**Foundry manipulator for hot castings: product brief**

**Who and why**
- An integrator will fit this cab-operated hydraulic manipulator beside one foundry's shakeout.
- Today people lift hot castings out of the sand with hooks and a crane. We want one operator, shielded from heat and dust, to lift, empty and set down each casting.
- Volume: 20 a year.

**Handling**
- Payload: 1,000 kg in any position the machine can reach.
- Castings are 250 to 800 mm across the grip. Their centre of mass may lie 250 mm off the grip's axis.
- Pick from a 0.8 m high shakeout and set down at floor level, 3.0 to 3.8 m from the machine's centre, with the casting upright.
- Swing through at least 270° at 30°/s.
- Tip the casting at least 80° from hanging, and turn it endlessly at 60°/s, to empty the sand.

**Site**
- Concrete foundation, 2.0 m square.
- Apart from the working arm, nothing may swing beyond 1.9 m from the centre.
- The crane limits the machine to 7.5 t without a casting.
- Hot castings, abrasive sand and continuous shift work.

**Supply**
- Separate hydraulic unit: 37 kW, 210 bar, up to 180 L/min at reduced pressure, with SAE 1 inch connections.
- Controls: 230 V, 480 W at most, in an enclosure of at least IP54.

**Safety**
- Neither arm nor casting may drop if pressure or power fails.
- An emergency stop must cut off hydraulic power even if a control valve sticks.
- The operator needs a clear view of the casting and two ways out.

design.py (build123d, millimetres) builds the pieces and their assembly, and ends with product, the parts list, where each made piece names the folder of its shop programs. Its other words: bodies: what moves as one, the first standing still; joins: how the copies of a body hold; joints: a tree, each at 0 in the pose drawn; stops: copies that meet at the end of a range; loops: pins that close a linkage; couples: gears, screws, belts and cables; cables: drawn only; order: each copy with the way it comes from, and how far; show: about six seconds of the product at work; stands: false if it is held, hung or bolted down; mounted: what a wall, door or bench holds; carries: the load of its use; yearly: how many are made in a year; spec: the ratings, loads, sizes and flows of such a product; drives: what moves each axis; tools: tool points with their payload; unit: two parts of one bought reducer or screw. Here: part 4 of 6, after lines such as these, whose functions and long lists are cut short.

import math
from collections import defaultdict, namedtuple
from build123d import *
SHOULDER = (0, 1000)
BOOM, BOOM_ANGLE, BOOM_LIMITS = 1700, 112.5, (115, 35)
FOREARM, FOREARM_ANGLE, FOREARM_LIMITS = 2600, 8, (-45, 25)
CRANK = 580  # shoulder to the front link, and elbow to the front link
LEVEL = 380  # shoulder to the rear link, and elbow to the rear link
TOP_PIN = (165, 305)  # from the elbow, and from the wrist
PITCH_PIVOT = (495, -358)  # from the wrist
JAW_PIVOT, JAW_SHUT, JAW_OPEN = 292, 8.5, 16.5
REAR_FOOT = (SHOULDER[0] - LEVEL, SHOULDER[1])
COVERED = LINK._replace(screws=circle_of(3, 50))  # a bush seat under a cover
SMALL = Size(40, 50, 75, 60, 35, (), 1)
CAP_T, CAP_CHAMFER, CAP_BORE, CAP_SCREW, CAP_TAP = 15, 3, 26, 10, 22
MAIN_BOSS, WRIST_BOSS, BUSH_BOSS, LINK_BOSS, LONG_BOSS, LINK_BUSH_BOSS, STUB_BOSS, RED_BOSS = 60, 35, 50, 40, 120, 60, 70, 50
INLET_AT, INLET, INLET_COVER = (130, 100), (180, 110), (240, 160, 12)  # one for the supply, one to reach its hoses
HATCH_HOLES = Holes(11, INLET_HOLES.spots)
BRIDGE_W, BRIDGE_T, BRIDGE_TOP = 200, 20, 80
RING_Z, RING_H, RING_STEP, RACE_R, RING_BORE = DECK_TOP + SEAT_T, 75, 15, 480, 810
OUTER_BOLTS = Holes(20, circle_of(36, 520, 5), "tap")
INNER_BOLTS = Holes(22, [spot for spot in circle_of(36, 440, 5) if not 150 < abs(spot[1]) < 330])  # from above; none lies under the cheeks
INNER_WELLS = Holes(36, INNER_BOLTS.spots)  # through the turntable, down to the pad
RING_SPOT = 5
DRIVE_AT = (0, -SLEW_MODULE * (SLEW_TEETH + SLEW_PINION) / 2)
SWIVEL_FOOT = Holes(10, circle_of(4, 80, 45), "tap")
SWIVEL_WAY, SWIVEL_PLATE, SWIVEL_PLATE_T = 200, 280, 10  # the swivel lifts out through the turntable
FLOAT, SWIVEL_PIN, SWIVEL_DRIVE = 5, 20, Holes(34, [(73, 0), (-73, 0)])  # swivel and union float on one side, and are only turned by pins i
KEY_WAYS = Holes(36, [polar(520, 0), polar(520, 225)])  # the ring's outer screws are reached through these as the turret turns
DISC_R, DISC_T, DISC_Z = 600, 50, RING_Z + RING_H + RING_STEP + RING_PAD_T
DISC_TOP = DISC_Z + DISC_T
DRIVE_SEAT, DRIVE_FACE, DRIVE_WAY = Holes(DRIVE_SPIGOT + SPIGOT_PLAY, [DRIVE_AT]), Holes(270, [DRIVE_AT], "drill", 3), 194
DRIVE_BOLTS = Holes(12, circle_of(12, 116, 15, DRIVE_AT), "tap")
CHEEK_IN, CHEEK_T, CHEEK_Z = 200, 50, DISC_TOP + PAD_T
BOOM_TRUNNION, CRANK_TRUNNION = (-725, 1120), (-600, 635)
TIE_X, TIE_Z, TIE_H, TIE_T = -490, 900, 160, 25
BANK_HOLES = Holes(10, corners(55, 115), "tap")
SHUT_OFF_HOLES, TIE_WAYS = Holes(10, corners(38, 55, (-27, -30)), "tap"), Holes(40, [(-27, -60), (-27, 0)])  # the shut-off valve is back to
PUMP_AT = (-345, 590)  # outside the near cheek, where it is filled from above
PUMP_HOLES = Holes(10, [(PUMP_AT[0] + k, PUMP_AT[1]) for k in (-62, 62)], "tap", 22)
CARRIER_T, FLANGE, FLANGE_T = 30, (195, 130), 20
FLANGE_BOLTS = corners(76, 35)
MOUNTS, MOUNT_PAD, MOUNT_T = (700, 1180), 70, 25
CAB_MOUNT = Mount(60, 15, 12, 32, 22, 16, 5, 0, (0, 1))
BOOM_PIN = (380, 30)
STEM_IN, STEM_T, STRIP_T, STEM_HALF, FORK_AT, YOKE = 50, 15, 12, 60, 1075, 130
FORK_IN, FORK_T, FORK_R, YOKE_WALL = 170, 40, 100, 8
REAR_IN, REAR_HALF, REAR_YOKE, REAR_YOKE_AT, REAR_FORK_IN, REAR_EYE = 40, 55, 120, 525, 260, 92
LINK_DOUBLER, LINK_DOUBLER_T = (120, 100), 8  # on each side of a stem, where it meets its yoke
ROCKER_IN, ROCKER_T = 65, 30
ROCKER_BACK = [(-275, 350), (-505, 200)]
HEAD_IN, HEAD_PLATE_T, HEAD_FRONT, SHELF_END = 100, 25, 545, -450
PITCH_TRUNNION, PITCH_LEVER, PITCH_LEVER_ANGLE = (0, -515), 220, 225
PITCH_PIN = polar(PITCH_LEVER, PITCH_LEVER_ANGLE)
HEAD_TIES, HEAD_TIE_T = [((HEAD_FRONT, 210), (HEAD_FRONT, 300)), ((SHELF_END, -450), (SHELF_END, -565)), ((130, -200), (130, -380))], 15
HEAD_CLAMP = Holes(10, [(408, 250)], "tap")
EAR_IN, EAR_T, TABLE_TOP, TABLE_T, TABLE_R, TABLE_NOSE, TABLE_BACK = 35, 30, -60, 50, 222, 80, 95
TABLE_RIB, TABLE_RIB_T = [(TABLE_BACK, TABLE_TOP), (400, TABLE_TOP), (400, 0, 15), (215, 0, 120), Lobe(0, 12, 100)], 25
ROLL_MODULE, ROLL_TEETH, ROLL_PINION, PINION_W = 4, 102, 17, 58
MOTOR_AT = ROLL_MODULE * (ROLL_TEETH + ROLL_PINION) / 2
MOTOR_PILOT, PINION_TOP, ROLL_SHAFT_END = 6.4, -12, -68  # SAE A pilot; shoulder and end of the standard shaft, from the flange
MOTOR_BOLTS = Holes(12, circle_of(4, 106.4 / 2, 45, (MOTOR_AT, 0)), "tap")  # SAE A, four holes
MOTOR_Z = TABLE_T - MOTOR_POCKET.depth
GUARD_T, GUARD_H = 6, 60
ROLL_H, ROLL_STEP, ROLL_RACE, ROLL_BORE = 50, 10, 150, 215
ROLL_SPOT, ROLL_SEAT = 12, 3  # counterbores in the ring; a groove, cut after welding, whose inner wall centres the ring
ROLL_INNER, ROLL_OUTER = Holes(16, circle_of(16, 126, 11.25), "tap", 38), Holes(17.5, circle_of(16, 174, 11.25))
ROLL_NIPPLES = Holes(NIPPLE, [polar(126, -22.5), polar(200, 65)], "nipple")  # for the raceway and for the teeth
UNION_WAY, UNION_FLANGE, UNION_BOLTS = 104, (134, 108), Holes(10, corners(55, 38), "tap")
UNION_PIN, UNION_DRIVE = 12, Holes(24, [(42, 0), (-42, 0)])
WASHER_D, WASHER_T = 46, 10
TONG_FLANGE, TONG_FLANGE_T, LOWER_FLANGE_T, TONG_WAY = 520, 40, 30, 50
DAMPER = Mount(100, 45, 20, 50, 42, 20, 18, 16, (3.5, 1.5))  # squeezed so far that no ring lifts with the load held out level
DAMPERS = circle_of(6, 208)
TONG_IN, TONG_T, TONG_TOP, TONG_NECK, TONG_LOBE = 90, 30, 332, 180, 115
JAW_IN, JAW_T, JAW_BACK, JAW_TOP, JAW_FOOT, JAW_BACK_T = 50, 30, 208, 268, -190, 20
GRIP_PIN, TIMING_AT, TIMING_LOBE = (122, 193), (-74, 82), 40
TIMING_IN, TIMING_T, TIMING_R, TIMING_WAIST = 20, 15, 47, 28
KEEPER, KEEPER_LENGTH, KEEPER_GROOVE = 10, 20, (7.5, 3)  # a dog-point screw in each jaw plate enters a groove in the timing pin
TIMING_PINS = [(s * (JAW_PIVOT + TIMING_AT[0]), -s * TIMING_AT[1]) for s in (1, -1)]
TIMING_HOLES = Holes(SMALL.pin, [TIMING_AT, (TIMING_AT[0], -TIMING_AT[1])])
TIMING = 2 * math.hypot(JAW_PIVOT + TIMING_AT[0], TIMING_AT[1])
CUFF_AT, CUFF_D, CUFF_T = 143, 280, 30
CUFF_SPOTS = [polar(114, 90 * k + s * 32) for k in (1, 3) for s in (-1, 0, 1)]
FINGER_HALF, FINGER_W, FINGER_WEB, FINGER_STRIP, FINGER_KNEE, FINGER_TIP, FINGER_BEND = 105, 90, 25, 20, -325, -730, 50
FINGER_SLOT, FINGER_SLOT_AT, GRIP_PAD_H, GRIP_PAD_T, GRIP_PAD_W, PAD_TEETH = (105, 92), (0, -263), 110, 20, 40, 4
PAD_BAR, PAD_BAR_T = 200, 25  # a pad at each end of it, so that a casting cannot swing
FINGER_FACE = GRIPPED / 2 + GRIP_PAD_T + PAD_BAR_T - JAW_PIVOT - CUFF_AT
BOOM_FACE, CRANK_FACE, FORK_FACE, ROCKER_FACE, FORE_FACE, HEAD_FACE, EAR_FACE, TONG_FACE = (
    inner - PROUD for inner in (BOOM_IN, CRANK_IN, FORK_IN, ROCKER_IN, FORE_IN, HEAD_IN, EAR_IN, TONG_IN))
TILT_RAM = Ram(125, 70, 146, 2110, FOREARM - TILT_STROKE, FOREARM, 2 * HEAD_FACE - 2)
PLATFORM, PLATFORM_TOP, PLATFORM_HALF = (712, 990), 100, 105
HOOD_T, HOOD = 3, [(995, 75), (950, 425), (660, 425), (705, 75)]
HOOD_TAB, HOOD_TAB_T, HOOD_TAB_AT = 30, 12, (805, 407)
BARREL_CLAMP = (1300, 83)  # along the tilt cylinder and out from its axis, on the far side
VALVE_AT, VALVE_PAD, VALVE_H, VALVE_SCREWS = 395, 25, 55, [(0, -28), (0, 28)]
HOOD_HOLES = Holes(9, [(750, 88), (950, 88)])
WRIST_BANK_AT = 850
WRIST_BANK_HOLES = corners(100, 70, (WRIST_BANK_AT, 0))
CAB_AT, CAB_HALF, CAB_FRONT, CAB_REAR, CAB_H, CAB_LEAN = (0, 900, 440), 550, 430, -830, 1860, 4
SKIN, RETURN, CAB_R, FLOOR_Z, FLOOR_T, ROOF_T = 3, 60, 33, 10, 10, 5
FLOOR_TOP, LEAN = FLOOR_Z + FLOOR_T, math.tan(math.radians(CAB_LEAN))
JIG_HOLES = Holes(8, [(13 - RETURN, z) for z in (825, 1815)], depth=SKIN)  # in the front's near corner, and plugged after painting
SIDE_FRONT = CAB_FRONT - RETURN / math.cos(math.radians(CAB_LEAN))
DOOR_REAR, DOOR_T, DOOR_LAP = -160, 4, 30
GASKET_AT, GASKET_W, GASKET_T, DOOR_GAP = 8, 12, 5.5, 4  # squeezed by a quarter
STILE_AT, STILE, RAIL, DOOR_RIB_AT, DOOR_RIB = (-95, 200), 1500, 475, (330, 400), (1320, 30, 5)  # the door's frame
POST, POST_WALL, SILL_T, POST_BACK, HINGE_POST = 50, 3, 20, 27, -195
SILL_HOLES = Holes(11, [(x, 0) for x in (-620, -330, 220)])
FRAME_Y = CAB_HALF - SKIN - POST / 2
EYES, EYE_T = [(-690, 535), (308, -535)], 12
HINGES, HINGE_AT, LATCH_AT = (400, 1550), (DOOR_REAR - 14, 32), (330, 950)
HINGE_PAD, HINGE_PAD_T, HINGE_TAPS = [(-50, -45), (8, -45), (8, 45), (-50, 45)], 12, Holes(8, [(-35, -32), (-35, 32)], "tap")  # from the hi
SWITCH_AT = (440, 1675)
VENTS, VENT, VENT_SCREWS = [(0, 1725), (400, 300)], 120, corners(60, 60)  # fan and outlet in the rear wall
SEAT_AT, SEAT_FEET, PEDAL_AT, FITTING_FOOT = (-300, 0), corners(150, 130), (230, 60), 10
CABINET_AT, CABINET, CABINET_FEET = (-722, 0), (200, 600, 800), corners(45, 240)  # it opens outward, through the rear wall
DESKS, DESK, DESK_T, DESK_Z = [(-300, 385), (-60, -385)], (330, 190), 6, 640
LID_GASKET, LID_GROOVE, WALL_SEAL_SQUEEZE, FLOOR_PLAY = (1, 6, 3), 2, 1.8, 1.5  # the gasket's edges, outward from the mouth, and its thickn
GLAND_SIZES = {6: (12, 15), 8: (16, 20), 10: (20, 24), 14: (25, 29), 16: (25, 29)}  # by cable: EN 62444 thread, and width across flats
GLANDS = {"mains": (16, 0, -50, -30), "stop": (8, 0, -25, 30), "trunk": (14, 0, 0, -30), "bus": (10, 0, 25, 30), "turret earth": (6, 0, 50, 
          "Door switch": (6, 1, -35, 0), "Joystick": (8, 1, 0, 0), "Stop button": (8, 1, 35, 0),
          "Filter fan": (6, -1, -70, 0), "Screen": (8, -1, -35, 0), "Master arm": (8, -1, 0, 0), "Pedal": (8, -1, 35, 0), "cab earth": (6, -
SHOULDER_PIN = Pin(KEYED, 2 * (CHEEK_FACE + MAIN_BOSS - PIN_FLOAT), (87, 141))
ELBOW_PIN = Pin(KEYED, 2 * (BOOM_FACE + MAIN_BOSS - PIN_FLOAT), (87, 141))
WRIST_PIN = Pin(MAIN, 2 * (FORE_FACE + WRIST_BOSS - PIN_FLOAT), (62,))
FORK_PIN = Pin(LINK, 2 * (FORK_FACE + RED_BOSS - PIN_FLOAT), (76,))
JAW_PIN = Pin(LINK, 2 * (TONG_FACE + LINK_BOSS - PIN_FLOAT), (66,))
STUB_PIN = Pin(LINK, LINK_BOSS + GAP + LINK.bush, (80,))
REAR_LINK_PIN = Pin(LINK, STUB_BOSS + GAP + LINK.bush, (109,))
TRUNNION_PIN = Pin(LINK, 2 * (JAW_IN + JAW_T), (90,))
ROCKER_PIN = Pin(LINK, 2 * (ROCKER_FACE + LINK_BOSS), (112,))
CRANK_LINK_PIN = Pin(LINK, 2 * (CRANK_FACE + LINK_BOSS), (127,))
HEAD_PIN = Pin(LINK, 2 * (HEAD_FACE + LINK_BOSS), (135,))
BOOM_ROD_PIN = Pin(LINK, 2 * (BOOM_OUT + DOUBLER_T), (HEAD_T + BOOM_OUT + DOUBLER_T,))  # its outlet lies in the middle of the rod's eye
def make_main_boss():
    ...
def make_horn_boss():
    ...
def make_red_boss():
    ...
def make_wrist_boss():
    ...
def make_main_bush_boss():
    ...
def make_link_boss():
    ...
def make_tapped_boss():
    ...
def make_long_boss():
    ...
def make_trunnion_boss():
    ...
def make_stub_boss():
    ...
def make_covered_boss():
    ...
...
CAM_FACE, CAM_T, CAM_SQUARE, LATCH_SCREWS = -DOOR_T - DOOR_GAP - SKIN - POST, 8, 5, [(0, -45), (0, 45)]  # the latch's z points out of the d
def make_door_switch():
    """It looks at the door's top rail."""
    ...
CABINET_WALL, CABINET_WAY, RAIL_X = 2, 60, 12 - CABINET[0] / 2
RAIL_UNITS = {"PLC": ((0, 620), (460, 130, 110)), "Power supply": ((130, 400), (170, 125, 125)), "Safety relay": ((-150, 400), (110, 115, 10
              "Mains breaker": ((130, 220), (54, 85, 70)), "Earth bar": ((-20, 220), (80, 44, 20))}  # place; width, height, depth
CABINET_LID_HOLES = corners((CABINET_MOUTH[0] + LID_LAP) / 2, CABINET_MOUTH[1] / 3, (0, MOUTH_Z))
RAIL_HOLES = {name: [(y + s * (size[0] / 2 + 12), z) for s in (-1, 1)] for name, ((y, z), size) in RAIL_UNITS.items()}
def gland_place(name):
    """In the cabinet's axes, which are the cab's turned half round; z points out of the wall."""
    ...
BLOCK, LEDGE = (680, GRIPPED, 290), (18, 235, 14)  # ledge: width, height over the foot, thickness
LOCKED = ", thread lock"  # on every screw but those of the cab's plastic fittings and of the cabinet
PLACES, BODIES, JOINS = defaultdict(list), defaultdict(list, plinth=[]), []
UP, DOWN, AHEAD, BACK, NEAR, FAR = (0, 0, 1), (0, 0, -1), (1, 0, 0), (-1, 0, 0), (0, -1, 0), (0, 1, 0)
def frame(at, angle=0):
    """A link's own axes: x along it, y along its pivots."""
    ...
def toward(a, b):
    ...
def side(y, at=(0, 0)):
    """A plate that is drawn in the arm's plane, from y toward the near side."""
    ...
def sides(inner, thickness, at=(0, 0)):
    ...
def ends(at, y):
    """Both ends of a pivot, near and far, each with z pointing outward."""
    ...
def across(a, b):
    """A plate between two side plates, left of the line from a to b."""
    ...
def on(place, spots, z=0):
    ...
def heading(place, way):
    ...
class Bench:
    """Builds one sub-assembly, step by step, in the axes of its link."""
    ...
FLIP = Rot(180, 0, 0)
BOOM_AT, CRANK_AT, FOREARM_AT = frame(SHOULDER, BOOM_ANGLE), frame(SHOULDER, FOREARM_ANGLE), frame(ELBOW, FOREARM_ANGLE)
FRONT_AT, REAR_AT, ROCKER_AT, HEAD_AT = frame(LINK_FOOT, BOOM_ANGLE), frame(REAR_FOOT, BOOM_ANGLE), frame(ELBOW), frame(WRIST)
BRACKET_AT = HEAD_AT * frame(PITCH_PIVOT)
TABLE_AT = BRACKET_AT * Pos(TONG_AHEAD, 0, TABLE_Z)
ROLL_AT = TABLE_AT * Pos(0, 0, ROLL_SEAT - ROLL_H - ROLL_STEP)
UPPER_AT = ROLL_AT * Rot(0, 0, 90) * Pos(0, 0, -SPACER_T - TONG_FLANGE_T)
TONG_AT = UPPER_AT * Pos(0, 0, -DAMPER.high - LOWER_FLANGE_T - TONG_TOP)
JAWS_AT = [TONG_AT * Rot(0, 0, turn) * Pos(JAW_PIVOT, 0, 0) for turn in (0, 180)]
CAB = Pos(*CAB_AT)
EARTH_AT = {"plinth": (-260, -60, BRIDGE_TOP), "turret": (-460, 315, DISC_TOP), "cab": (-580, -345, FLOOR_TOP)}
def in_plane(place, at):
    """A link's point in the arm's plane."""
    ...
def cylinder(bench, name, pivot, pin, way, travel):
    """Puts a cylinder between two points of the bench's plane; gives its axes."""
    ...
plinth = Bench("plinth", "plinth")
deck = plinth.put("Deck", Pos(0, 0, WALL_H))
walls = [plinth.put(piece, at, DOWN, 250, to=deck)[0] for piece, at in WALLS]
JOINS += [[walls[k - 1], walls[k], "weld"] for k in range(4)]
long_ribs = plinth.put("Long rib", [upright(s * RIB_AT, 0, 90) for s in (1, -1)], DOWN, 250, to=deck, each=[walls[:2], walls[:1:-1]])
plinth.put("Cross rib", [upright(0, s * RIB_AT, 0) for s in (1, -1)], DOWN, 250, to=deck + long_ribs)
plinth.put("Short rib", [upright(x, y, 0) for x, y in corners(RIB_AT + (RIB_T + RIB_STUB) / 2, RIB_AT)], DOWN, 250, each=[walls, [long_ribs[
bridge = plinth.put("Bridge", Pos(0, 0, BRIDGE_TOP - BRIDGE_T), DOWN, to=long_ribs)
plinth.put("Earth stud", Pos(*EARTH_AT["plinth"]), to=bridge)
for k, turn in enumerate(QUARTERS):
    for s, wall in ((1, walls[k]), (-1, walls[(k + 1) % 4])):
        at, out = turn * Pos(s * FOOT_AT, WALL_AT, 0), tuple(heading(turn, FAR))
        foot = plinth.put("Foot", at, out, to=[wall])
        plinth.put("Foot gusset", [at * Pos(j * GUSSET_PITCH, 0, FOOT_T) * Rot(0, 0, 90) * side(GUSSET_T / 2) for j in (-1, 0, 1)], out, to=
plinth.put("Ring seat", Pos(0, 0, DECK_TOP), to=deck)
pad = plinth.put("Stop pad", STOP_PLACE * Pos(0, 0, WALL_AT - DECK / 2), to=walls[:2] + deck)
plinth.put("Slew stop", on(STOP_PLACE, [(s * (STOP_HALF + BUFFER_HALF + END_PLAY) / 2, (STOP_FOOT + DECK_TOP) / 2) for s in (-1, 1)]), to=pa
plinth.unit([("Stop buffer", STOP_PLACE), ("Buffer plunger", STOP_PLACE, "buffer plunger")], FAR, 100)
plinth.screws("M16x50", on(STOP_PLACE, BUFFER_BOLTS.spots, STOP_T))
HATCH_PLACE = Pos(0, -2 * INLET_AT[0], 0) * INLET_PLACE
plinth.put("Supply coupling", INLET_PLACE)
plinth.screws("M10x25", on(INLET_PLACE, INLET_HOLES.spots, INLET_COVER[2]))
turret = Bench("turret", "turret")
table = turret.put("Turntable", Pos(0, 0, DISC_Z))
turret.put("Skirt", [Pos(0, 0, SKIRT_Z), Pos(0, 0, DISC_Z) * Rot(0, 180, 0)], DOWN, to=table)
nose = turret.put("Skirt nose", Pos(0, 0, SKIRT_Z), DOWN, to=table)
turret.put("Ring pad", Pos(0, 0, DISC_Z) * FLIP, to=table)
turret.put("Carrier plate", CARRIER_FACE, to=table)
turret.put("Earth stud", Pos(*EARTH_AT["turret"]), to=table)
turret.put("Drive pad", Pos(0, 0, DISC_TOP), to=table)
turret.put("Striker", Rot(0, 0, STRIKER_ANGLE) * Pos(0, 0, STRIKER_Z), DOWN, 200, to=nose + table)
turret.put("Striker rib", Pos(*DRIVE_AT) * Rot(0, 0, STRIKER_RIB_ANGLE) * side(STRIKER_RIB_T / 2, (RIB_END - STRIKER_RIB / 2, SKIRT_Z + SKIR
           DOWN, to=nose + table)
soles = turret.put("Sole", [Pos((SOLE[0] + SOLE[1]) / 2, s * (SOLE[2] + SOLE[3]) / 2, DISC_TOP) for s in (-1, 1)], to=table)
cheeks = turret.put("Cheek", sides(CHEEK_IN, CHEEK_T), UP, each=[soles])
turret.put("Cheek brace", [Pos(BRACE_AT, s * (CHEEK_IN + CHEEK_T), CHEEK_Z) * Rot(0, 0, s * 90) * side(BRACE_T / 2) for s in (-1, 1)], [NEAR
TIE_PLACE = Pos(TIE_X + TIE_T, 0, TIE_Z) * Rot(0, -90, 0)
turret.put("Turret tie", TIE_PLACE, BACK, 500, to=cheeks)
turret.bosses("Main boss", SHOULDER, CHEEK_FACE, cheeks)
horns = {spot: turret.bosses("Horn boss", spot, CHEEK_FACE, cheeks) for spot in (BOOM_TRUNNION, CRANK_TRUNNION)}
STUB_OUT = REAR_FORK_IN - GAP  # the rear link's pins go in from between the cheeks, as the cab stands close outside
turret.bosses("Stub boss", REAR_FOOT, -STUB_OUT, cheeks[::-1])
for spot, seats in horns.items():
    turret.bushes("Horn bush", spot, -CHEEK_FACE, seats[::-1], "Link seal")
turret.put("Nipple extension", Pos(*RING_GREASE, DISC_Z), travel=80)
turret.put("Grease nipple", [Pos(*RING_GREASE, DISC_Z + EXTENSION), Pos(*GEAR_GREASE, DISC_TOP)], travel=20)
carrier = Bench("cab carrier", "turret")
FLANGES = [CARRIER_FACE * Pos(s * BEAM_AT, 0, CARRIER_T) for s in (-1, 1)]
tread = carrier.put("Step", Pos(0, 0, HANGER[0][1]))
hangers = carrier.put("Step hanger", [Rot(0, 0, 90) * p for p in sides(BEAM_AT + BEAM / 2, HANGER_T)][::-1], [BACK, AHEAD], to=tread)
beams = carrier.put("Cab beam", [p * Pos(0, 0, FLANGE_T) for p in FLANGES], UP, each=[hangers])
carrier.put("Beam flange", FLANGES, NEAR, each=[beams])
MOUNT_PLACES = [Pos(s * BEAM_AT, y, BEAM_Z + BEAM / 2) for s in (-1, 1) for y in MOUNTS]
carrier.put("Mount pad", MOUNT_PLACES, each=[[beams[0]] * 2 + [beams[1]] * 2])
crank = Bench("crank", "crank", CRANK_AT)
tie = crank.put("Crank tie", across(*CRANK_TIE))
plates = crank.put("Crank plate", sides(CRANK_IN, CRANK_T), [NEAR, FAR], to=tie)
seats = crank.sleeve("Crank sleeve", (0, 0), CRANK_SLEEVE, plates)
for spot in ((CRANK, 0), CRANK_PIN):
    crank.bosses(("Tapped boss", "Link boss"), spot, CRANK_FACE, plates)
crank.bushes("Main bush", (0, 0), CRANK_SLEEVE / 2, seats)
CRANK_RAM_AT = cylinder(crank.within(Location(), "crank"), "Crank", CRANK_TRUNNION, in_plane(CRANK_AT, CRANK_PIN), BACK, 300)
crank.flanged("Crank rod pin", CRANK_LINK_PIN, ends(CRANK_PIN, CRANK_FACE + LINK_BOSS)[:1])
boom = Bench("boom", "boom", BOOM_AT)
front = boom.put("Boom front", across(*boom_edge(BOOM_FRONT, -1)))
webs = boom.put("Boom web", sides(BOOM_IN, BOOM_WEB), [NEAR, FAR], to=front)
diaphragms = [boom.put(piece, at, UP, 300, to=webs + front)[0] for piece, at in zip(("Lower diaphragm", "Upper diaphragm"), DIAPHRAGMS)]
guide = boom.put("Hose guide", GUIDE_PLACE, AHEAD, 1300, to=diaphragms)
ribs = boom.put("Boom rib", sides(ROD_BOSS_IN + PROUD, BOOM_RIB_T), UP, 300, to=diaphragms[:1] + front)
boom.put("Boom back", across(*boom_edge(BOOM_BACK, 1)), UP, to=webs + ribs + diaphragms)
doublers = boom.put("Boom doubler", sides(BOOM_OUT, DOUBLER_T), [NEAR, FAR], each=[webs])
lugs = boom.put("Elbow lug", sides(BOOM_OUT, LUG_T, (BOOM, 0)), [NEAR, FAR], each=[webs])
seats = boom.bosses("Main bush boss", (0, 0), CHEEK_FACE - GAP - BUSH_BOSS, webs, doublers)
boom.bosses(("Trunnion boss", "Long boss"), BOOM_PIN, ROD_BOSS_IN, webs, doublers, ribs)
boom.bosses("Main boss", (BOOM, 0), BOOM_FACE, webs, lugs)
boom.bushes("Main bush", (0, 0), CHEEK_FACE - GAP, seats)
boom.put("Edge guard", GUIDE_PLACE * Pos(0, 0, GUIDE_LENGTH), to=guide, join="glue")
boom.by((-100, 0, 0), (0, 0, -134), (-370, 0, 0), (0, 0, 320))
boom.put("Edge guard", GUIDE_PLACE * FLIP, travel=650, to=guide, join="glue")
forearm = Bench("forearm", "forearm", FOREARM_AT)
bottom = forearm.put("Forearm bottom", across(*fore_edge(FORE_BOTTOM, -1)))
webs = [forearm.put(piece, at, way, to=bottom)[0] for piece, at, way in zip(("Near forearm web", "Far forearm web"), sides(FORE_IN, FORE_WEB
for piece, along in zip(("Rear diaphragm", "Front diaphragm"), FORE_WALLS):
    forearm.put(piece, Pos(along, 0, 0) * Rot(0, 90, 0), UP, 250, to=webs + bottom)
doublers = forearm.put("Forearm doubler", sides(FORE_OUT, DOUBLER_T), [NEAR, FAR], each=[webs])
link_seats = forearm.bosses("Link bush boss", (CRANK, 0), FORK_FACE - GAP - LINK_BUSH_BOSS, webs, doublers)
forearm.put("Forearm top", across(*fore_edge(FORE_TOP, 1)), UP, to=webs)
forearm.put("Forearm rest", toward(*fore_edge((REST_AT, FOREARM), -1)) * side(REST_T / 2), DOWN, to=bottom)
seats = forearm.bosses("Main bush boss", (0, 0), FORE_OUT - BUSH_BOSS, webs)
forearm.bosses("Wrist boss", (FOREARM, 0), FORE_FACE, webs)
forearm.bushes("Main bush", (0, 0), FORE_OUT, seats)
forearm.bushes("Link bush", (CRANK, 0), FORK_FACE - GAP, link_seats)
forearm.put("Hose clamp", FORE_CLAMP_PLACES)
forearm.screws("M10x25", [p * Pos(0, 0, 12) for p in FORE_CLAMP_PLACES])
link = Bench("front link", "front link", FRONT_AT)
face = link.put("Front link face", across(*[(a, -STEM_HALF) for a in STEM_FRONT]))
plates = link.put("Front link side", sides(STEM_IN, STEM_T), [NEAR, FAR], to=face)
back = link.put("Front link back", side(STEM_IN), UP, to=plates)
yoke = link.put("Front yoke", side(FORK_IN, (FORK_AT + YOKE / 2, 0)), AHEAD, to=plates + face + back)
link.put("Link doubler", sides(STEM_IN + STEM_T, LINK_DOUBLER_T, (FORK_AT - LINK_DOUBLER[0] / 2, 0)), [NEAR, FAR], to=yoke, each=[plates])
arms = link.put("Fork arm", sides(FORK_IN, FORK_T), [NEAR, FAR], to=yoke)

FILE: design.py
link.bosses("Red boss", (BOOM, 0), FORK_FACE, arms)
link.bushes("Link bush", (0, 0), STEM_SLEEVE / 2, link.sleeve("Front link sleeve", (0, 0), STEM_SLEEVE, plates))

rear = Bench("rear link", "rear link", REAR_AT)
face = rear.put("Rear link face", across(*REAR_FACE))
plates = rear.put("Rear link side", sides(REAR_IN, STEM_T), [NEAR, FAR], to=face)
back = rear.put("Rear link face", across(*[(a, -b) for a, b in REAR_FACE[::-1]]), UP, to=plates)
yoke = rear.put("Rear yoke", side(REAR_FORK_IN, (REAR_YOKE_AT + REAR_YOKE / 2, 0)), BACK, to=plates + face + back)
rear.put("Link doubler", sides(REAR_IN + STEM_T, LINK_DOUBLER_T, (REAR_STEM + LINK_DOUBLER[0] / 2, 0)), [NEAR, FAR], to=yoke, each=[plates])
arms = rear.put("Rear arm", sides(REAR_FORK_IN, FORK_T), [NEAR, FAR], to=yoke)
seats = rear.bosses("Covered boss", (0, 0), REAR_FORK_IN, arms)
rear.bushes("Link bush", (BOOM, 0), REAR_SLEEVE / 2, rear.sleeve("Rear link sleeve", (BOOM, 0), REAR_SLEEVE, plates))
rear.bushes("Link bush", (0, 0), -REAR_FORK_IN, seats[::-1])
COVERS = ends((0, 0), REAR_FORK_IN + BUSH_BOSS)
rear.put("Link cover", COVERS, travel=30)
rear.put("Cap screw" + LOCKED, [p for end in COVERS for p in on(end, COVERED.screws, CAP_T)], travel=35)

rocker = Bench("rocker", "rocker", ROCKER_AT)
tie = rocker.put("Rocker tie", across(*ROCKER_BACK))
plates = rocker.put("Rocker plate", sides(ROCKER_IN, ROCKER_T), [NEAR, FAR], to=tie)
seats = rocker.sleeve("Rocker sleeve", (0, 0), ROCKER_SLEEVE, plates)
for spot in (TOP_PIN, (-LEVEL, 0)):
    rocker.bosses(("Link boss", "Tapped boss"), spot, ROCKER_FACE, plates)
rocker.bushes("Main bush", (0, 0), ROCKER_SLEEVE / 2, seats)

# ---------------------------------------------------------------- head and rotator
head = Bench("head", "head", HEAD_AT)
plates = head.put("Head plate", sides(HEAD_IN, HEAD_PLATE_T)[0])
ties = [head.put(piece, across(*line), FAR, to=plates)[0] for piece, line in zip(("Head brow", "Shelf end", "Head tie"), HEAD_TIES)]
plates += head.put("Head plate", sides(HEAD_IN, HEAD_PLATE_T)[1], FAR, to=ties)
seats = head.sleeve("Hub sleeve", (0, 0), HUB_SLEEVE, plates)
for spot in (TOP_PIN, PITCH_PIVOT):
    head.bosses(("Tapped boss", "Link boss"), spot, HEAD_FACE, plates)
head.bosses("Tapped boss", PITCH_TRUNNION, HEAD_IN, plates)
head.bushes("Main bush", (0, 0), HUB_SLEEVE / 2, seats)
HEAD_CLAMP_PLACES = ends(HEAD_CLAMP.spots[0], HEAD_IN + HEAD_PLATE_T)
head.put("Hose clamp", HEAD_CLAMP_PLACES)
head.screws("M10x25", [p * Pos(0, 0, 12) for p in HEAD_CLAMP_PLACES])

bracket = Bench("rotator", "bracket", BRACKET_AT)
rotator = bracket.within(TABLE_AT, "bracket")
table = rotator.put("Rotator table", Location())
ears = bracket.put("Bracket ear", sides(EAR_IN, EAR_T), BACK, 200, to=table)
seats = bracket.sleeve("Bracket sleeve", (0, 0), BRACKET_SLEEVE, ears)
bracket.put("Table rib", sides(EAR_IN + EAR_T, TABLE_RIB_T), [NEAR, FAR], to=table + seats[:1], each=[ears])
bracket.bosses(("Link boss", "Tapped boss"), PITCH_PIN, EAR_FACE, ears)
guard = rotator.put("Gear guard", Pos(0, 0, -GUARD_H), DOWN, to=table)
nose = rotator.put("Guard nose", Pos(0, 0, -GUARD_H), DOWN, to=table + guard)
rotator.put("Nose cover", Pos(0, 0, -GUARD_H), AHEAD, to=table + nose)
bracket.bushes("Link bush", (0, 0), BRACKET_SLEEVE / 2, seats)
rotator.put("Grease nipple", on(Location(), ROLL_NIPPLES.spots, TABLE_T), travel=20)
ring = TABLE_AT.inverse() * ROLL_AT
rotator.unit([("Roll ring inner", ring), ("Roll ring outer", ring, "tong")], DOWN, 100)
rotator.screws("M16x70", [p * FLIP for p in on(ring, ROLL_INNER.spots, ROLL_STEP + ROLL_SPOT)])
MOTOR_PLACE = TABLE_AT * Pos(MOTOR_AT, 0, MOTOR_Z)
motor = Bench("roll motor", "roll pinion", MOTOR_PLACE)
motor.unit([("Roll motor", Location(), "bracket"), ("Roll motor shaft", Location())])
motor.put("Roll pinion", Pos(0, 0, PINION_TOP - PINION_W), DOWN, 70)
motor.put("Pinion washer", Pos(0, 0, PINION_TOP - PINION_W) * FLIP, travel=20)
motor.put("Cap screw" + LOCKED, Pos(0, 0, PINION_TOP - PINION_W - WASHER_T) * FLIP, travel=35)
rotator.take(motor, UP, 200)
rotator.screws("M12x30", on(Location(), MOTOR_BOLTS.spots, MOTOR_Z + MOTOR_FLANGE_T))
rotator.put("Hose fitting", on(Pos(MOTOR_AT, 0, MOTOR_Z), MOTOR_PORT_HOLES.spots, MOTOR_PORT_Z), travel=20)
rotator.unit([("Union body", Pos(0, 0, TABLE_T)), ("Union spindle", Pos(0, 0, TABLE_T) * Rot(0, 0, 90), "tong")], UP, 200)
rotator.screws("M10x30", on(Location(), UNION_BOLTS.spots, TABLE_T + 12))
flange = Bench("upper flange", "tong", UPPER_AT)
plates = flange.put("Upper flange", Location())
flange.put("Ring spacer", Pos(0, 0, TONG_FLANGE_T), to=plates)
flange.put("Flange grommet", FLIP, travel=20, to=plates, join="press")
bushes = flange.put("Union bush", on(Location(), UNION_DRIVE.spots, TONG_FLANGE_T), travel=40, to=plates, join="press")
JOINS += [[name, "Union spindle-1", "press"] for name in bushes]
rotator.take(flange, DOWN, 100)
under = bracket.within(UPPER_AT, "tong")
under.screws("M16x60", [p * FLIP for p in on(Location(), ROLL_OUTER.spots, TONG_FLANGE_T)])
PITCH_RAM_AT = cylinder(bracket.within(Location(), "bracket"), "Pitch", in_plane(HEAD_AT, PITCH_TRUNNION), in_plane(BRACKET_AT, PITCH_PIN), BACK, 200)
bracket.flanged("Trunnion pin", TRUNNION_PIN, ends(PITCH_PIN, EAR_FACE + LINK_BOSS)[1:])

# ---------------------------------------------------------------- tong
tong = Bench("tong", "tong", TONG_AT)
tong.put("Tong plate", sides(TONG_IN, TONG_T), DOWN, to=tong.put("Lower flange", Pos(0, 0, TONG_TOP)))
for s in (1, -1):
    tong.bosses("Tapped boss", (s * JAW_PIVOT, 0), TONG_FACE, ["Tong plate-1", "Tong plate-2"])
DAMPER_PLACES = [p * FLIP for p in on(Location(), DAMPERS, TONG_TOP + LOWER_FLANGE_T + DAMPER.high)]
tong.put("Tong damper", DAMPER_PLACES, UP)
jaws = []
FINGER_PLACE = Pos(CUFF_AT, 0, JAW_FOOT - 2 * CUFF_T)
PAD_FOOT = FINGER_TIP + 5
GRIP_ENDS = [(s * (JAW_PIVOT + GRIP_PIN[0]), GRIP_PIN[1]) for s in (1, -1)]
GRIP_RAM_AT = TONG_AT * Pos(GRIP_ENDS[0][0], 0, GRIP_PIN[1]) * Rot(0, 0, 180)
timing = Bench("timing link", "timing link", TONG_AT * toward(*TIMING_PINS))
TIMING_EYES = [(0, 0), (TIMING, 0)]
SLEEVES = [ends(spot, -TIMING_SLEEVE / 2)[0] * Rot(0, 0, 90) for spot in TIMING_EYES]  # their nipples point down
seats = timing.put("Timing sleeve", SLEEVES[0])
links = timing.put("Timing link", sides(TIMING_IN, TIMING_T), [NEAR, FAR], to=seats)
seats += timing.put("Timing sleeve", SLEEVES[1], travel=TIMING_SLEEVE + 30, to=links)
for spot, seat in zip(TIMING_EYES, seats):
    timing.bushes("Timing bush", spot, TIMING_SLEEVE / 2, [seat, seat])
timing.put("Grease nipple", [at * SLEEVE_NIPPLE.location for at in SLEEVES], travel=20)
for name, at, s in zip(("far jaw", "near jaw"), JAWS_AT, (1, -1)):
    jaw = Bench(name, name, at)
    cuff = jaw.put("Jaw cuff", Pos(CUFF_AT, 0, JAW_FOOT - CUFF_T))
    plates = jaw.put("Jaw plate", sides(JAW_IN, JAW_T), UP, to=cuff)
    jaw.put("Jaw back", across(*JAW_BACK_EDGE), AHEAD, to=plates + cuff)
    seats = jaw.sleeve("Jaw sleeve", (0, 0), JAW_SLEEVE, plates)
    jaw.bosses(("Link boss", "Tapped boss")[::s], GRIP_PIN, JAW_IN + JAW_T - LINK_BOSS, plates)
    jaw.bushes("Link bush", (0, 0), JAW_SLEEVE / 2, seats)
    finger = Bench(name + " finger", name, at * FINGER_PLACE)
    web = finger.put("Finger web", side(FINGER_WEB / 2))
    back = finger.put("Finger back", side(FINGER_W / 2), AHEAD, to=web)
    face = finger.put("Finger face", side(FINGER_W / 2), BACK, to=web)
    finger.put("Finger cuff", Location(), to=web + back + face)
    bar = finger.put("Pad bar", Pos(FINGER_FACE, 0, PAD_FOOT + GRIP_PAD_H / 2) * Rot(0, -90, 0), to=face)
    finger.put("Grip pad", sides(PAD_BAR / 2 - GRIP_PAD_W, GRIP_PAD_W, (FINGER_FACE - PAD_BAR_T, PAD_FOOT)), BACK, to=bar)
    jaw.take(finger, DOWN, 100)
    jaw.screws("M20x70", [p * FLIP for p in on(FINGER_PLACE, CUFF_SPOTS)])
    jaws.append(jaw)

# ---------------------------------------------------------------- valve hood
TILT_ENDS = in_plane(ROCKER_AT, TOP_PIN), in_plane(HEAD_AT, TOP_PIN)
TILT_RAM_AT = toward(*TILT_ENDS)
hood = Bench("valve hood", "tilt barrel", TILT_RAM_AT)
wrap = hood.put("Hood wrap", side(PLATFORM_HALF))
HOOD_SIDES = sides(PLATFORM_HALF, HOOD_T)
hood.put("Hood tab", side(HOOD_TAB_T - PLATFORM_HALF, HOOD_TAB_AT), NEAR, to=wrap)
hood.put("Hood edge guard", side(PLATFORM_HALF + 2 * HOOD_T), FAR, 20, to=hood.put("Far hood side", HOOD_SIDES[1], FAR, to=wrap), join="glue")

# ---------------------------------------------------------------- cab
FRONT_PLACE, REAR_PLACE = Pos(CAB_FRONT, 0, 0) * Rot(0, CAB_LEAN, 0), Pos(CAB_REAR, 0, 0) * Rot(0, 0, 180)


def glaze(bench, name, place, way, wall):
    """The rubber is laid round the opening's edge, and the pane is roped into it. place: the middle of the sheet."""
    seal = bench.put(f"{name} seal", place, way, 50, to=[wall], join="clamp")
    bench.put(f"{name} pane", place, way, 50, to=seal, join="clamp")


floor = Bench("cab floor", "turret", CAB)
plate_ = floor.put("Cab floor", Pos(0, 0, FLOOR_Z))
floor.put("Earth stud", Pos(*EARTH_AT["cab"]), to=plate_)
DESK_PLACES = [Pos(*spot, DESK_Z) for spot in DESKS]
floor.put("Desk top", DESK_PLACES, each=[floor.put("Desk leg", on(Location(), DESKS, FLOOR_TOP), to=plate_)])

shell = Bench("cab shell", "turret", CAB)
roof = shell.put("Cab roof", Pos(0, 0, ROOF_Z))
POST_X, SILL_TOP = (CAB_REAR + RETURN + POST_BACK, SIDE_FRONT - POST_BACK), FLOOR_TOP + SILL_T
rear_posts = shell.put("Rear post", [Pos(POST_X[0], s * FRAME_Y, SILL_TOP) for s in (-1, 1)], DOWN, to=roof)
hinge_posts = shell.put("Rear post", [Pos(HINGE_POST, s * FRAME_Y, SILL_TOP) for s in (-1, 1)], DOWN, to=roof)
front_posts = shell.put("Front post", [Pos(POST_X[1] + SILL_TOP * LEAN, s * FRAME_Y, SILL_TOP) * Rot(0, CAB_LEAN, 0) for s in (-1, 1)], DOWN, to=roof)
for x, posts in ((POST_X[0], rear_posts), (POST_X[1] + (ROOF_Z - POST / 2) * LEAN, front_posts)):
    shell.put("Roof bow", side(BOW / 2, (x, ROOF_Z - POST / 2)), DOWN, to=roof + posts)
sills = shell.put("Cab sill", [Pos(0, s * FRAME_Y, FLOOR_TOP) for s in (-1, 1)], DOWN, each=[rear_posts, hinge_posts, front_posts])
walls = shell.put("Cab side", sides(CAB_HALF - SKIN, SKIN), [NEAR, FAR], to=roof, each=[rear_posts, hinge_posts, front_posts])
front = shell.put("Cab front", FRONT_PLACE, AHEAD, to=walls + roof)
back = shell.put("Cab rear", REAR_PLACE, BACK, to=walls + roof)
panel = shell.put("Side panel", side(-CAB_HALF), NEAR, to=walls[:1])
shell.put("Lifting eye", [Pos(x, y, CAB_H) * side(EYE_T / 2) for x, y in EYES], UP, to=roof)
HINGE_PADS = [side(CAB_HALF + HINGE_PAD_T, (HINGE_AT[0], z)) for z in HINGES]
shell.put("Hinge pad", HINGE_PADS, FAR, to=walls[1:])
shell.put("Door switch", side(FRAME_Y - POST / 2, SWITCH_AT), to=front_posts[1:])  # only its bracket is welded, the sensor follows the paint
shell.by((0, -150, 0), (-100, 0, 0), (0, 0, -1800))
shell.put("Door gasket", side(CAB_HALF + GASKET_T), FAR, to=walls[1:], join="glue")
door, DOOR_IN = Bench("door", "door", CAB), CAB_HALF + DOOR_GAP
leaf = door.put("Door", side(DOOR_IN + DOOR_T))
stile = door.put("Door stile", Pos(STILE_AT[0], DOOR_IN - POST / 2, STILE_AT[1]), NEAR, to=leaf)
door.put("Door rail", Pos(STILE_AT[0] + POST / 2, DOOR_IN - POST / 2, STILE_AT[1] + STILE - POST / 2) * Rot(0, 90, 0), NEAR, to=leaf + stile)
door.put("Door rib", frame(DOOR_RIB_AT, 90 - CAB_LEAN) * Pos(DOOR_RIB[0] / 2, DOOR_IN - DOOR_RIB[1] / 2, -DOOR_RIB[2] / 2), NEAR, to=leaf)
for z in HINGES:
    at = Pos(HINGE_AT[0], CAB_HALF + HINGE_AT[1], z)
    JOINS.append([door.unit([("Hinge leaf", at), ("Hinge post", at, "turret")], FAR, 60)[0], leaf[0], "weld"])
LATCH_PLACE = ends(LATCH_AT, DOOR_IN + DOOR_T)[1]
door.unit([("Latch plate", LATCH_PLACE), ("Latch handle", LATCH_PLACE, "latch")], FAR, 100)
door.screws("M6x16", [side(DOOR_IN, spot) for spot in LATCH_HOLES.spots])
shell.take(door, FAR, 150)
shell.screws("M8x16", [p * FLIP for pad in HINGE_PADS for p in on(pad, HINGE_TAPS.spots, -6)])
latch = shell.within(CAB * LATCH_PLACE * Pos(0, 0, CAM_FACE), "latch")
latch.put("Latch cam", Location(), DOWN, 30)
latch.screws("M6x12", Pos(0, 0, -CAM_T) * FLIP)
for piece, at in zip(("Filter fan", "Air outlet"), on(REAR_PLACE * PANEL_FACE.location, VENTS)):
    shell.put(piece, at * Pos(0, 0, -SKIN) * FLIP)
    shell.by((5, 0, 0), (0, 0, -130), (150, 0, 0))
    shell.screws("M6x12", on(at, VENT_SCREWS), lock="")
shell.put("Panel plug", on(FRONT_PLACE * side(-CAB_HALF), JIG_HOLES.spots), travel=20, to=front, join="press")
glaze(shell, "Front", FRONT_PLACE * PANEL_FACE.offset(-SKIN / 2).location, tuple(heading(FRONT_PLACE, AHEAD)), front[0])
glaze(shell, "Rear", REAR_PLACE * PANEL_FACE.offset(-SKIN / 2).location, BACK, back[0])
glaze(shell, "Quarter", side(SKIN / 2 - CAB_HALF), NEAR, walls[0])
glaze(shell, "Quarter", side(CAB_HALF - SKIN / 2), FAR, walls[1])
glaze(shell, "Side", side(-CAB_HALF - DOOR_T / 2), NEAR, panel[0])

CABINET_PLACE = CAB * Pos(*CABINET_AT, FLOOR_TOP) * Rot(0, 0, 180)
controls = Bench("control cabinet", "turret", CABINET_PLACE)
box = controls.put("Cabinet", Location())
for cable in GLAND_SIZES:
    controls.put(f"Cable gland for {cable} mm", [gland_place(name) for name in GLANDS if GLANDS[name][0] == cable], travel=20)
controls.put("Lid gasket", PANEL_FACE.offset(CABINET[0] / 2 - LID_GROOVE).location, travel=20, to=box, join="glue")
RAIL_FACE = Pos(RAIL_X, 0, 0) * PANEL_FACE.location

for name, (spot, _) in RAIL_UNITS.items():
    controls.put(name, RAIL_FACE * Pos(*spot, 0), travel=220)
    washers = controls.put("Toothed washer", on(RAIL_FACE, RAIL_HOLES[name], 6), travel=10) if name == "Earth bar" else []
    controls.screws("M6x16", on(RAIL_FACE, RAIL_HOLES[name], 6.7 if washers else 6), lock="")

# ---------------------------------------------------------------- erection
site = Bench("site", "plinth")
site.take(plinth)
site.unit([("Slew ring outer", Pos(0, 0, RING_Z)), ("Slew ring inner", Pos(0, 0, RING_Z), "turret")])
site.screws("M20x100", on(Location(), OUTER_BOLTS.spots, RING_Z + RING_H - RING_SPOT))
site.unit([("Swivel stem", Pos(0, 0, BRIDGE_TOP)), ("Swivel body", Pos(0, 0, BRIDGE_TOP), "turret")], UP, 400)
site.screws("M10x30", on(Location(), SWIVEL_FOOT.spots, BRIDGE_TOP + 12))
site.take(turret, UP, 400)
upper = site.within(Location(), "turret")
upper.screws("M20x70", on(Location(), INNER_BOLTS.spots, DISC_Z))
site.put("Hatch", HATCH_PLACE)
site.screws("M10x25", on(HATCH_PLACE, HATCH_HOLES.spots, INLET_COVER[2]))
upper.put("Hole plug", on(Location(), KEY_WAYS.spots + INNER_WELLS.spots, DISC_TOP), travel=20, to=["Turntable-1"], join="press")
upper.put("Swivel plate", Pos(0, 0, DISC_TOP))
upper.screws("M10x25", on(Location(), SWIVEL_PLATE_HOLES.spots, DISC_TOP + SWIVEL_PLATE_T))
upper.put("Swivel bush", on(Location(), SWIVEL_DRIVE.spots, DISC_TOP + SWIVEL_PLATE_T), travel=30, to=["Swivel plate-1", "Swivel body-1"], join="press")
DRIVE_Z = CHEEK_Z - DRIVE_FACE.depth
DRIVE_PLACE = Pos(*DRIVE_AT, DRIVE_Z)
upper.unit([("Slew drive", DRIVE_PLACE), ("Slew pinion", DRIVE_PLACE, "slew pinion"), ("Slew rotor", DRIVE_PLACE, "slew rotor")])
upper.screws("M12x50", on(Location(), DRIVE_BOLTS.spots, DRIVE_Z + 25))
PUMP_PLACE = side(-CHEEK_IN - CHEEK_T, PUMP_AT)
upper.put("Grease pump", PUMP_PLACE)
upper.screws("M10x30", on(side(-CHEEK_IN - CHEEK_T), PUMP_HOLES.spots, 12))
BANK_PLACE = TIE_PLACE * Pos(0, 0, TIE_T)
upper.put("Turret valves", BANK_PLACE, travel=400)
upper.screws("M10x30", on(BANK_PLACE, BANK_HOLES.spots, 12))
upper.put("Shut-off valve", TIE_PLACE, AHEAD, 400)
upper.screws("M10x30", [p * FLIP for p in on(TIE_PLACE, SHUT_OFF_HOLES.spots, -12)])
upper.take(crank, tuple(heading(CRANK_AT.inverse() * CRANK_RAM_AT, AHEAD)), 2100)
upper.yoked(CRANK_RAM_AT, "crank barrel")
site.take(rear, AHEAD, 500)
upper.flanged("Rear link pin", REAR_LINK_PIN, ends(REAR_FOOT, STUB_BOSS - STUB_OUT))
upper.take(boom, AHEAD, 700)
upper.capped("Shoulder pin", SHOULDER_PIN, "Main cap", SHOULDER)
BOOM_RAM_AT = cylinder(upper, "Boom", BOOM_TRUNNION, in_plane(BOOM_AT, BOOM_PIN), BACK, 250)
upper.by(heading(BOOM_RAM_AT, (-250, 0, 0)), (-700, 0, 0))
upper.yoked(BOOM_RAM_AT, "boom barrel")
site.within(BOOM_AT, "boom").flanged("Boom rod pin", BOOM_ROD_PIN, ends(BOOM_PIN, BOOM_ROD_PIN.length / 2)[:1])
site.take(forearm, UP, 400)
site.take(rocker, UP, 400)
site.within(BOOM_AT, "boom").capped("Elbow pin", ELBOW_PIN, "Main cap", (BOOM, 0))
site.within(ROCKER_AT, "rocker").flanged("Rocker pin", ROCKER_PIN, ends((-LEVEL, 0), ROCKER_FACE + LINK_BOSS)[1:])
site.take(link)
site.by(heading(FOREARM_AT, (700, 0, 0)), heading(FRONT_AT, (-400, 0, 0)))
site.within(CRANK_AT, "crank").flanged("Crank pin", CRANK_LINK_PIN, ends((CRANK, 0), CRANK_FACE + LINK_BOSS)[:1])
site.within(FRONT_AT, "front link").capped("Fork pin", FORK_PIN, "Fork cap", (BOOM, 0))
head.take(bracket, AHEAD, 1200)
head.flanged("Head pin", HEAD_PIN, ends(PITCH_PIVOT, HEAD_FACE + LINK_BOSS)[:1])
head.flanged("Stub pin", STUB_PIN, ends(PITCH_TRUNNION, HEAD_IN + LINK_BOSS))
site.take(head, AHEAD, 700)
site.within(FOREARM_AT, "forearm").capped("Wrist pin", WRIST_PIN, "Wrist cap", (FOREARM, 0))
cylinder(site, "Tilt", *TILT_ENDS, UP, 400)
site.within(ROCKER_AT, "rocker").flanged("Rocker pin", ROCKER_PIN, ends(TOP_PIN, ROCKER_FACE + LINK_BOSS)[1:])
site.within(HEAD_AT, "head").flanged("Head pin", HEAD_PIN, ends(TOP_PIN, HEAD_FACE + LINK_BOSS)[:1])
top = site.within(TILT_RAM_AT, "tilt barrel")
VALVE_PLACE = Pos(VALVE_AT, 0, TILT_RAM.outside / 2 + VALVE_PAD)
top.put("Holding valve", VALVE_PLACE)
top.screws("M8x70", on(VALVE_PLACE, VALVE_SCREWS, VALVE_H))
BARREL_CLAMP_PLACE = ends((BARREL_CLAMP[0], 0), BARREL_CLAMP[1])[1]
top.put("Hose clamp", BARREL_CLAMP_PLACE)
top.screws("M10x25", BARREL_CLAMP_PLACE * Pos(0, 0, 12))
top.put("Wrist valves", Pos(WRIST_BANK_AT, 0, PLATFORM_TOP))
top.screws("M10x30", on(Location(), WRIST_BANK_HOLES, PLATFORM_TOP + 12))
top.take(hood, UP, 400)
top.put("Near hood side", HOOD_SIDES[0], travel=60)
top.screws("M8x16", [end for spot in HOOD_HOLES.spots for end in ends(spot, PLATFORM_HALF + HOOD_T)] + ends(HOOD_TAB_AT, PLATFORM_HALF + HOOD_T)[:1])
site.take(tong, DOWN, 100)
hung = site.within(TONG_AT, "tong")
hung.isolated("Damper", DAMPER, LOWER_FLANGE_T, DAMPER_PLACES, 150)  # before the grip cylinder, which lies under two of the screws
for jaw, s in zip(jaws, (1, -1)):
    hung.take(jaw, AHEAD, 400)
    hung.capped("Jaw pin", JAW_PIN, "Jaw cap", (s * JAW_PIVOT, 0))
    if s > 0:
        hung.within(GRIP_RAM_AT, "grip barrel").unit([("Grip barrel", Location()), ("Grip rod", Pos(math.dist(*GRIP_ENDS), 0, 0), "grip rod")], AHEAD, 1000)
        hung.take(timing, heading(timing.at.inverse() * TONG_AT, BACK), 900)
    in_jaw, hole = hung.within(jaw.at, jaw.body), int(s > 0)
    in_jaw.flanged("Trunnion pin", TRUNNION_PIN, [ends(GRIP_PIN, JAW_IN + JAW_T)[s > 0]])
    in_jaw.put("Timing pin", ends(TIMING_HOLES.spots[hole], -TIMING_LENGTH / 2)[0], travel=220)
    sunk = TIMING_LOBE - SMALL.pin / 2 + KEEPER_GROOVE[1] - KEEPER_LENGTH
    in_jaw.put("Keeper screw" + LOCKED, [p * KEEPER_FACES[hole].offset(-sunk).location for p in sides(JAW_IN, JAW_T)], travel=30)
upper.take(carrier, FAR, 200)
upper.screws("M16x45", [p for at in FLANGES for p in on(at, FLANGE_BOLTS, FLANGE_T)])
MOUNT_TOPS = [p * Pos(0, 0, MOUNT_T) for p in MOUNT_PLACES]
upper.put("Cab mount", MOUNT_TOPS)
upper.take(floor, UP, 200)
upper.isolated("Mount", CAB_MOUNT, FLOOR_T, MOUNT_TOPS, 60)
cab = site.within(CAB, "turret")
cab.take(controls, UP, 200)
cab.screws("M10x20", on(Pos(*CABINET_AT, FLOOR_TOP), CABINET_FEET, FITTING_FOOT))
for piece, spot, feet in (("Seat", SEAT_AT, SEAT_FEET), ("Pedal", PEDAL_AT, [(0, -75), (0, 75)])):
    cab.put(piece, Pos(*spot, FLOOR_TOP))
    cab.screws("M10x20", on(Pos(*spot, FLOOR_TOP), feet, FITTING_FOOT))
DESK_UNITS = {"Stop button": DESK_PLACES[0] * Pos(-105, 0, DESK_T), "Joystick": DESK_PLACES[0] * Pos(105, 0, DESK_T),
              "Screen": DESK_PLACES[1] * Pos(105, 0, DESK_T), "Master arm": DESK_PLACES[1] * Pos(-105, 0, DESK_T)}
for piece, at in DESK_UNITS.items():
    cab.put(piece, at)
    cab.screws("M6x16", [p * FLIP for p in on(at, [(0, -62), (0, 62)], -DESK_T)], lock="")
cab.take(shell, UP, 1200)
for s in (-1, 1):
    for x, _ in SILL_HOLES.spots:
        cab.screws("M10x30", Pos(x, s * FRAME_Y, SILL_TOP))
        cab.by((0, 0, 1200), (0, -s * 120, 0), (150 - x, 0, 0), (0, 1200, 0))
glaze(site.within(CAB, "door"), "Door", side(DOOR_IN + DOOR_T / 2), FAR, leaf[0])
LID_FACE = CABINET_PLACE * PANEL_FACE.offset(CABINET[0] / 2).location
upper.put("Cabinet seal", LID_FACE, travel=50, to=["Cab rear-1"], join="clamp")
cab.put("Floor seal", Pos(0, 0, FLOOR_Z), to=["Cab floor-1"], join="glue")
cab.poured()
upper.put("Cabinet lid", LID_FACE, travel=50)
upper.screws("M6x16", on(LID_FACE, CABINET_LID_HOLES, 4), lock="")
site.within(Location(), "casting").put("Engine block", Pos(TONG_AT.position.X, 0, (TONG_AT * FINGER_PLACE).position.Z + PAD_FOOT + GRIP_PAD_H - LEDGE[1]), AHEAD, 800)


def copies(name, piece):
    return [place * piece for place in PLACES[name]]


if __name__ == "__main__":
    assembly = Compound(children=[
        *copies("Deck", make_deck()),  # Deck
        *copies("Plinth wall", make_plinth_wall()),  # Plinth wall
        *copies("Inlet wall", make_inlet_wall()),  # Inlet wall
        *copies("Long rib", make_long_rib()),  # Long rib
        *copies("Cross rib", make_cross_rib()),  # Cross rib
        *copies("Short rib", make_short_rib()),  # Short rib
        *copies("Bridge", make_bridge()),  # Bridge
        *copies("Earth stud", make_earth_stud()),  # Earth stud
        *copies("Foot", make_foot()),  # Foot
        *copies("Foot gusset", make_foot_gusset()),  # Foot gusset
        *copies("Ring seat", make_ring_seat()),  # Ring seat
        *copies("Stop pad", make_stop_pad()),  # Stop pad
        *copies("Slew stop", make_slew_stop()),  # Slew stop
        *copies("Stop buffer", make_stop_buffer()),  # Stop buffer
        *copies("Buffer plunger", make_buffer_plunger()),  # Buffer plunger
        *copies("Screw M16x50, thread lock", socket_screw(16, 50)),  # Screw M16x50, thread lock
        *copies("Supply coupling", make_supply_coupling()),  # Supply coupling
        *copies("Screw M10x25, thread lock", socket_screw(10, 25)),  # Screw M10x25, thread lock
        *copies("Turntable", make_turntable()),  # Turntable
        *copies("Skirt", make_skirt()),  # Skirt
        *copies("Skirt nose", make_skirt_nose()),  # Skirt nose
        *copies("Ring pad", make_ring_pad()),  # Ring pad
        *copies("Carrier plate", make_carrier_plate()),  # Carrier plate
        *copies("Drive pad", make_drive_pad()),  # Drive pad
        *copies("Striker", make_striker()),  # Striker
        *copies("Striker rib", make_striker_rib()),  # Striker rib
        *copies("Sole", make_sole()),  # Sole
        *copies("Cheek", make_cheek()),  # Cheek
        *copies("Cheek brace", make_cheek_brace()),  # Cheek brace
        *copies("Turret tie", make_turret_tie()),  # Turret tie
        *copies("Main boss", make_main_boss()),  # Main boss
        *copies("Horn boss", make_horn_boss()),  # Horn boss
        *copies("Horn bush", make_horn_bush()),  # Horn bush
        *copies("Trunnion boss", make_trunnion_boss()),  # Trunnion boss
        *copies("Stub boss", make_stub_boss()),  # Stub boss
        *copies("Grease nipple", make_grease_nipple()),  # Grease nipple
        *copies("Nipple extension", make_nipple_extension()),  # Nipple extension
        *copies("Step", make_step()),  # Step
        *copies("Step hanger", make_step_hanger()),  # Step hanger
        *copies("Cab beam", make_cab_beam()),  # Cab beam
        *copies("Beam flange", make_beam_flange()),  # Beam flange
        *copies("Mount pad", make_mount_pad()),  # Mount pad
        *copies("Crank tie", make_crank_tie()),  # Crank tie
        *copies("Crank plate", make_crank_plate()),  # Crank plate
        *copies("Hub sleeve", make_hub_sleeve()),  # Hub sleeve
        *copies("Crank sleeve", make_crank_sleeve()),  # Crank sleeve
        *copies("Tapped boss", make_tapped_boss()),  # Tapped boss
        *copies("Link boss", make_link_boss()),  # Link boss
        *copies("Main bush", make_main_bush()),  # Main bush
        *copies("Main seal", make_main_seal()),  # Main seal
        *copies("Crank barrel", make_crank_barrel()),  # Crank barrel
        *copies("Crank rod", make_crank_rod()),  # Crank rod
        *copies("Crank rod pin", make_crank_rod_pin()),  # Crank rod pin
        *copies("Painted screw, thread lock", make_cap_screw()),  # Painted screw, thread lock
        *copies("Boom front", make_boom_front()),  # Boom front
        *copies("Boom web", make_boom_web()),  # Boom web
        *copies("Lower diaphragm", make_lower_diaphragm()),  # Lower diaphragm
        *copies("Upper diaphragm", make_upper_diaphragm()),  # Upper diaphragm

        *copies("Hose guide", make_hose_guide()),  # Hose guide
        *copies("Boom rib", make_boom_rib()),  # Boom rib
        *copies("Boom back", make_boom_back()),  # Boom back
        *copies("Boom doubler", make_boom_doubler()),  # Boom doubler
        *copies("Elbow lug", make_elbow_lug()),  # Elbow lug
        *copies("Main bush boss", make_main_bush_boss()),  # Main bush boss
        *copies("Long boss", make_long_boss()),  # Long boss
        *copies("Edge guard", make_edge_guard()),  # Edge guard
        *copies("Forearm bottom", make_forearm_bottom()),  # Forearm bottom
        *copies("Near forearm web", make_near_forearm_web()),  # Near forearm web
        *copies("Far forearm web", make_far_forearm_web()),  # Far forearm web
        *copies("Rear diaphragm", make_rear_diaphragm()),  # Rear diaphragm
        *copies("Front diaphragm", make_front_diaphragm()),  # Front diaphragm
        *copies("Forearm doubler", make_forearm_doubler()),  # Forearm doubler
        *copies("Link bush boss", make_link_bush_boss()),  # Link bush boss
        *copies("Forearm top", make_forearm_top()),  # Forearm top
        *copies("Forearm rest", make_forearm_rest()),  # Forearm rest
        *copies("Wrist boss", make_wrist_boss()),  # Wrist boss
        *copies("Link bush", make_link_bush()),  # Link bush
        *copies("Link seal", make_link_seal()),  # Link seal
        *copies("Hose clamp", make_hose_clamp()),  # Hose clamp
        *copies("Front link face", make_front_link_face()),  # Front link face
        *copies("Front link side", make_front_link_side()),  # Front link side
        *copies("Front link back", make_front_link_back()),  # Front link back
        *copies("Front yoke", make_front_yoke()),  # Front yoke
        *copies("Link doubler", make_link_doubler()),  # Link doubler
        *copies("Fork arm", make_fork_arm()),  # Fork arm
        *copies("Red boss", make_red_boss()),  # Red boss
        *copies("Front link sleeve", make_front_link_sleeve()),  # Front link sleeve
        *copies("Rear link face", make_rear_link_face()),  # Rear link face
        *copies("Rear link side", make_rear_link_side()),  # Rear link side
        *copies("Rear yoke", make_rear_yoke()),  # Rear yoke
        *copies("Rear arm", make_rear_arm()),  # Rear arm
        *copies("Covered boss", make_covered_boss()),  # Covered boss
        *copies("Rear link sleeve", make_rear_link_sleeve()),  # Rear link sleeve
        *copies("Link cover", make_link_cover()),  # Link cover
        *copies("Cap screw, thread lock", make_cap_screw()),  # Cap screw, thread lock
        *copies("Rocker tie", make_rocker_tie()),  # Rocker tie
        *copies("Rocker plate", make_rocker_plate()),  # Rocker plate
        *copies("Rocker sleeve", make_rocker_sleeve()),  # Rocker sleeve
        *copies("Head plate", make_head_plate()),  # Head plate
        *copies("Head brow", make_head_brow()),  # Head brow
        *copies("Shelf end", make_shelf_end()),  # Shelf end
        *copies("Head tie", make_head_tie()),  # Head tie
        *copies("Rotator table", make_rotator_table()),  # Rotator table
        *copies("Bracket ear", make_bracket_ear()),  # Bracket ear
        *copies("Bracket sleeve", make_bracket_sleeve()),  # Bracket sleeve
        *copies("Table rib", make_table_rib()),  # Table rib
        *copies("Gear guard", make_gear_guard()),  # Gear guard
        *copies("Guard nose", make_guard_nose()),  # Guard nose
        *copies("Nose cover", make_nose_cover()),  # Nose cover
        *copies("Roll ring inner", make_roll_ring_inner()),  # Roll ring inner
        *copies("Roll ring outer", make_roll_ring_outer()),  # Roll ring outer
        *copies("Screw M16x70, thread lock", socket_screw(16, 70)),  # Screw M16x70, thread lock
        *copies("Roll motor", make_roll_motor()),  # Roll motor
        *copies("Roll motor shaft", make_roll_motor_shaft()),  # Roll motor shaft
        *copies("Roll pinion", make_roll_pinion()),  # Roll pinion
        *copies("Pinion washer", make_pinion_washer()),  # Pinion washer
        *copies("Screw M12x30, thread lock", socket_screw(12, 30)),  # Screw M12x30, thread lock
        *copies("Hose fitting", make_hose_fitting()),  # Hose fitting
        *copies("Union body", make_union_body()),  # Union body
        *copies("Union spindle", make_union_spindle()),  # Union spindle
        *copies("Screw M10x30, thread lock", socket_screw(10, 30)),  # Screw M10x30, thread lock
        *copies("Upper flange", make_upper_flange()),  # Upper flange
        *copies("Ring spacer", make_ring_spacer()),  # Ring spacer
        *copies("Flange grommet", make_flange_grommet()),  # Flange grommet
        *copies("Union bush", make_union_bush()),  # Union bush
        *copies("Screw M16x60, thread lock", socket_screw(16, 60)),  # Screw M16x60, thread lock
        *copies("Pitch barrel", make_pitch_barrel()),  # Pitch barrel
        *copies("Pitch rod", make_pitch_rod()),  # Pitch rod
        *copies("Trunnion pin", make_trunnion_pin()),  # Trunnion pin
        *copies("Lower flange", make_lower_flange()),  # Lower flange
        *copies("Tong plate", make_tong_plate()),  # Tong plate
        *copies("Timing sleeve", make_timing_sleeve()),  # Timing sleeve
        *copies("Timing link", make_timing_link()),  # Timing link
        *copies("Timing bush", make_timing_bush()),  # Timing bush
        *copies("Timing seal", make_timing_seal()),  # Timing seal
        *copies("Jaw cuff", make_jaw_cuff()),  # Jaw cuff
        *copies("Jaw plate", make_jaw_plate()),  # Jaw plate
        *copies("Jaw back", make_jaw_back()),  # Jaw back
        *copies("Jaw sleeve", make_jaw_sleeve()),  # Jaw sleeve
        *copies("Finger web", make_finger_web()),  # Finger web
        *copies("Finger back", make_finger_back()),  # Finger back
        *copies("Finger face", make_finger_face()),  # Finger face
        *copies("Finger cuff", make_finger_cuff()),  # Finger cuff
        *copies("Pad bar", make_pad_bar()),  # Pad bar
        *copies("Grip pad", make_grip_pad()),  # Grip pad
        *copies("Screw M20x70, thread lock", socket_screw(20, 70)),  # Screw M20x70, thread lock
        *copies("Jaw pin", make_jaw_pin()),  # Jaw pin
        *copies("Dowel", make_dowel()),  # Dowel
        *copies("Jaw cap", make_jaw_cap()),  # Jaw cap
        *copies("Grip barrel", make_grip_barrel()),  # Grip barrel
        *copies("Grip rod", make_grip_rod()),  # Grip rod
        *copies("Timing pin", make_timing_pin()),  # Timing pin
        *copies("Keeper screw, thread lock", make_keeper_screw()),  # Keeper screw, thread lock
        *copies("Tong damper", make_tong_damper()),  # Tong damper
        *copies("Hood wrap", make_hood_wrap()),  # Hood wrap
        *copies("Hood tab", make_hood_tab()),  # Hood tab
        *copies("Far hood side", make_far_hood_side()),  # Far hood side
        *copies("Hood edge guard", make_hood_edge_guard()),  # Hood edge guard
        *copies("Cab floor", make_cab_floor()),  # Cab floor
        *copies("Desk leg", make_desk_leg()),  # Desk leg
        *copies("Desk top", make_desk_top()),  # Desk top
        *copies("Cab roof", make_cab_roof()),  # Cab roof
        *copies("Rear post", make_rear_post()),  # Rear post
        *copies("Front post", make_front_post()),  # Front post
        *copies("Roof bow", make_roof_bow()),  # Roof bow
        *copies("Cab sill", make_cab_sill()),  # Cab sill
        *copies("Cab side", make_cab_side()),  # Cab side
        *copies("Cab front", make_cab_front()),  # Cab front
        *copies("Cab rear", make_cab_rear()),  # Cab rear
        *copies("Side panel", make_side_panel()),  # Side panel
        *copies("Lifting eye", make_lifting_eye()),  # Lifting eye
        *copies("Hinge pad", make_hinge_pad()),  # Hinge pad
        *copies("Door switch", make_door_switch()),  # Door switch
        *copies("Door gasket", make_door_gasket()),  # Door gasket
        *copies("Door", make_door()),  # Door
        *copies("Door stile", make_door_stile()),  # Door stile
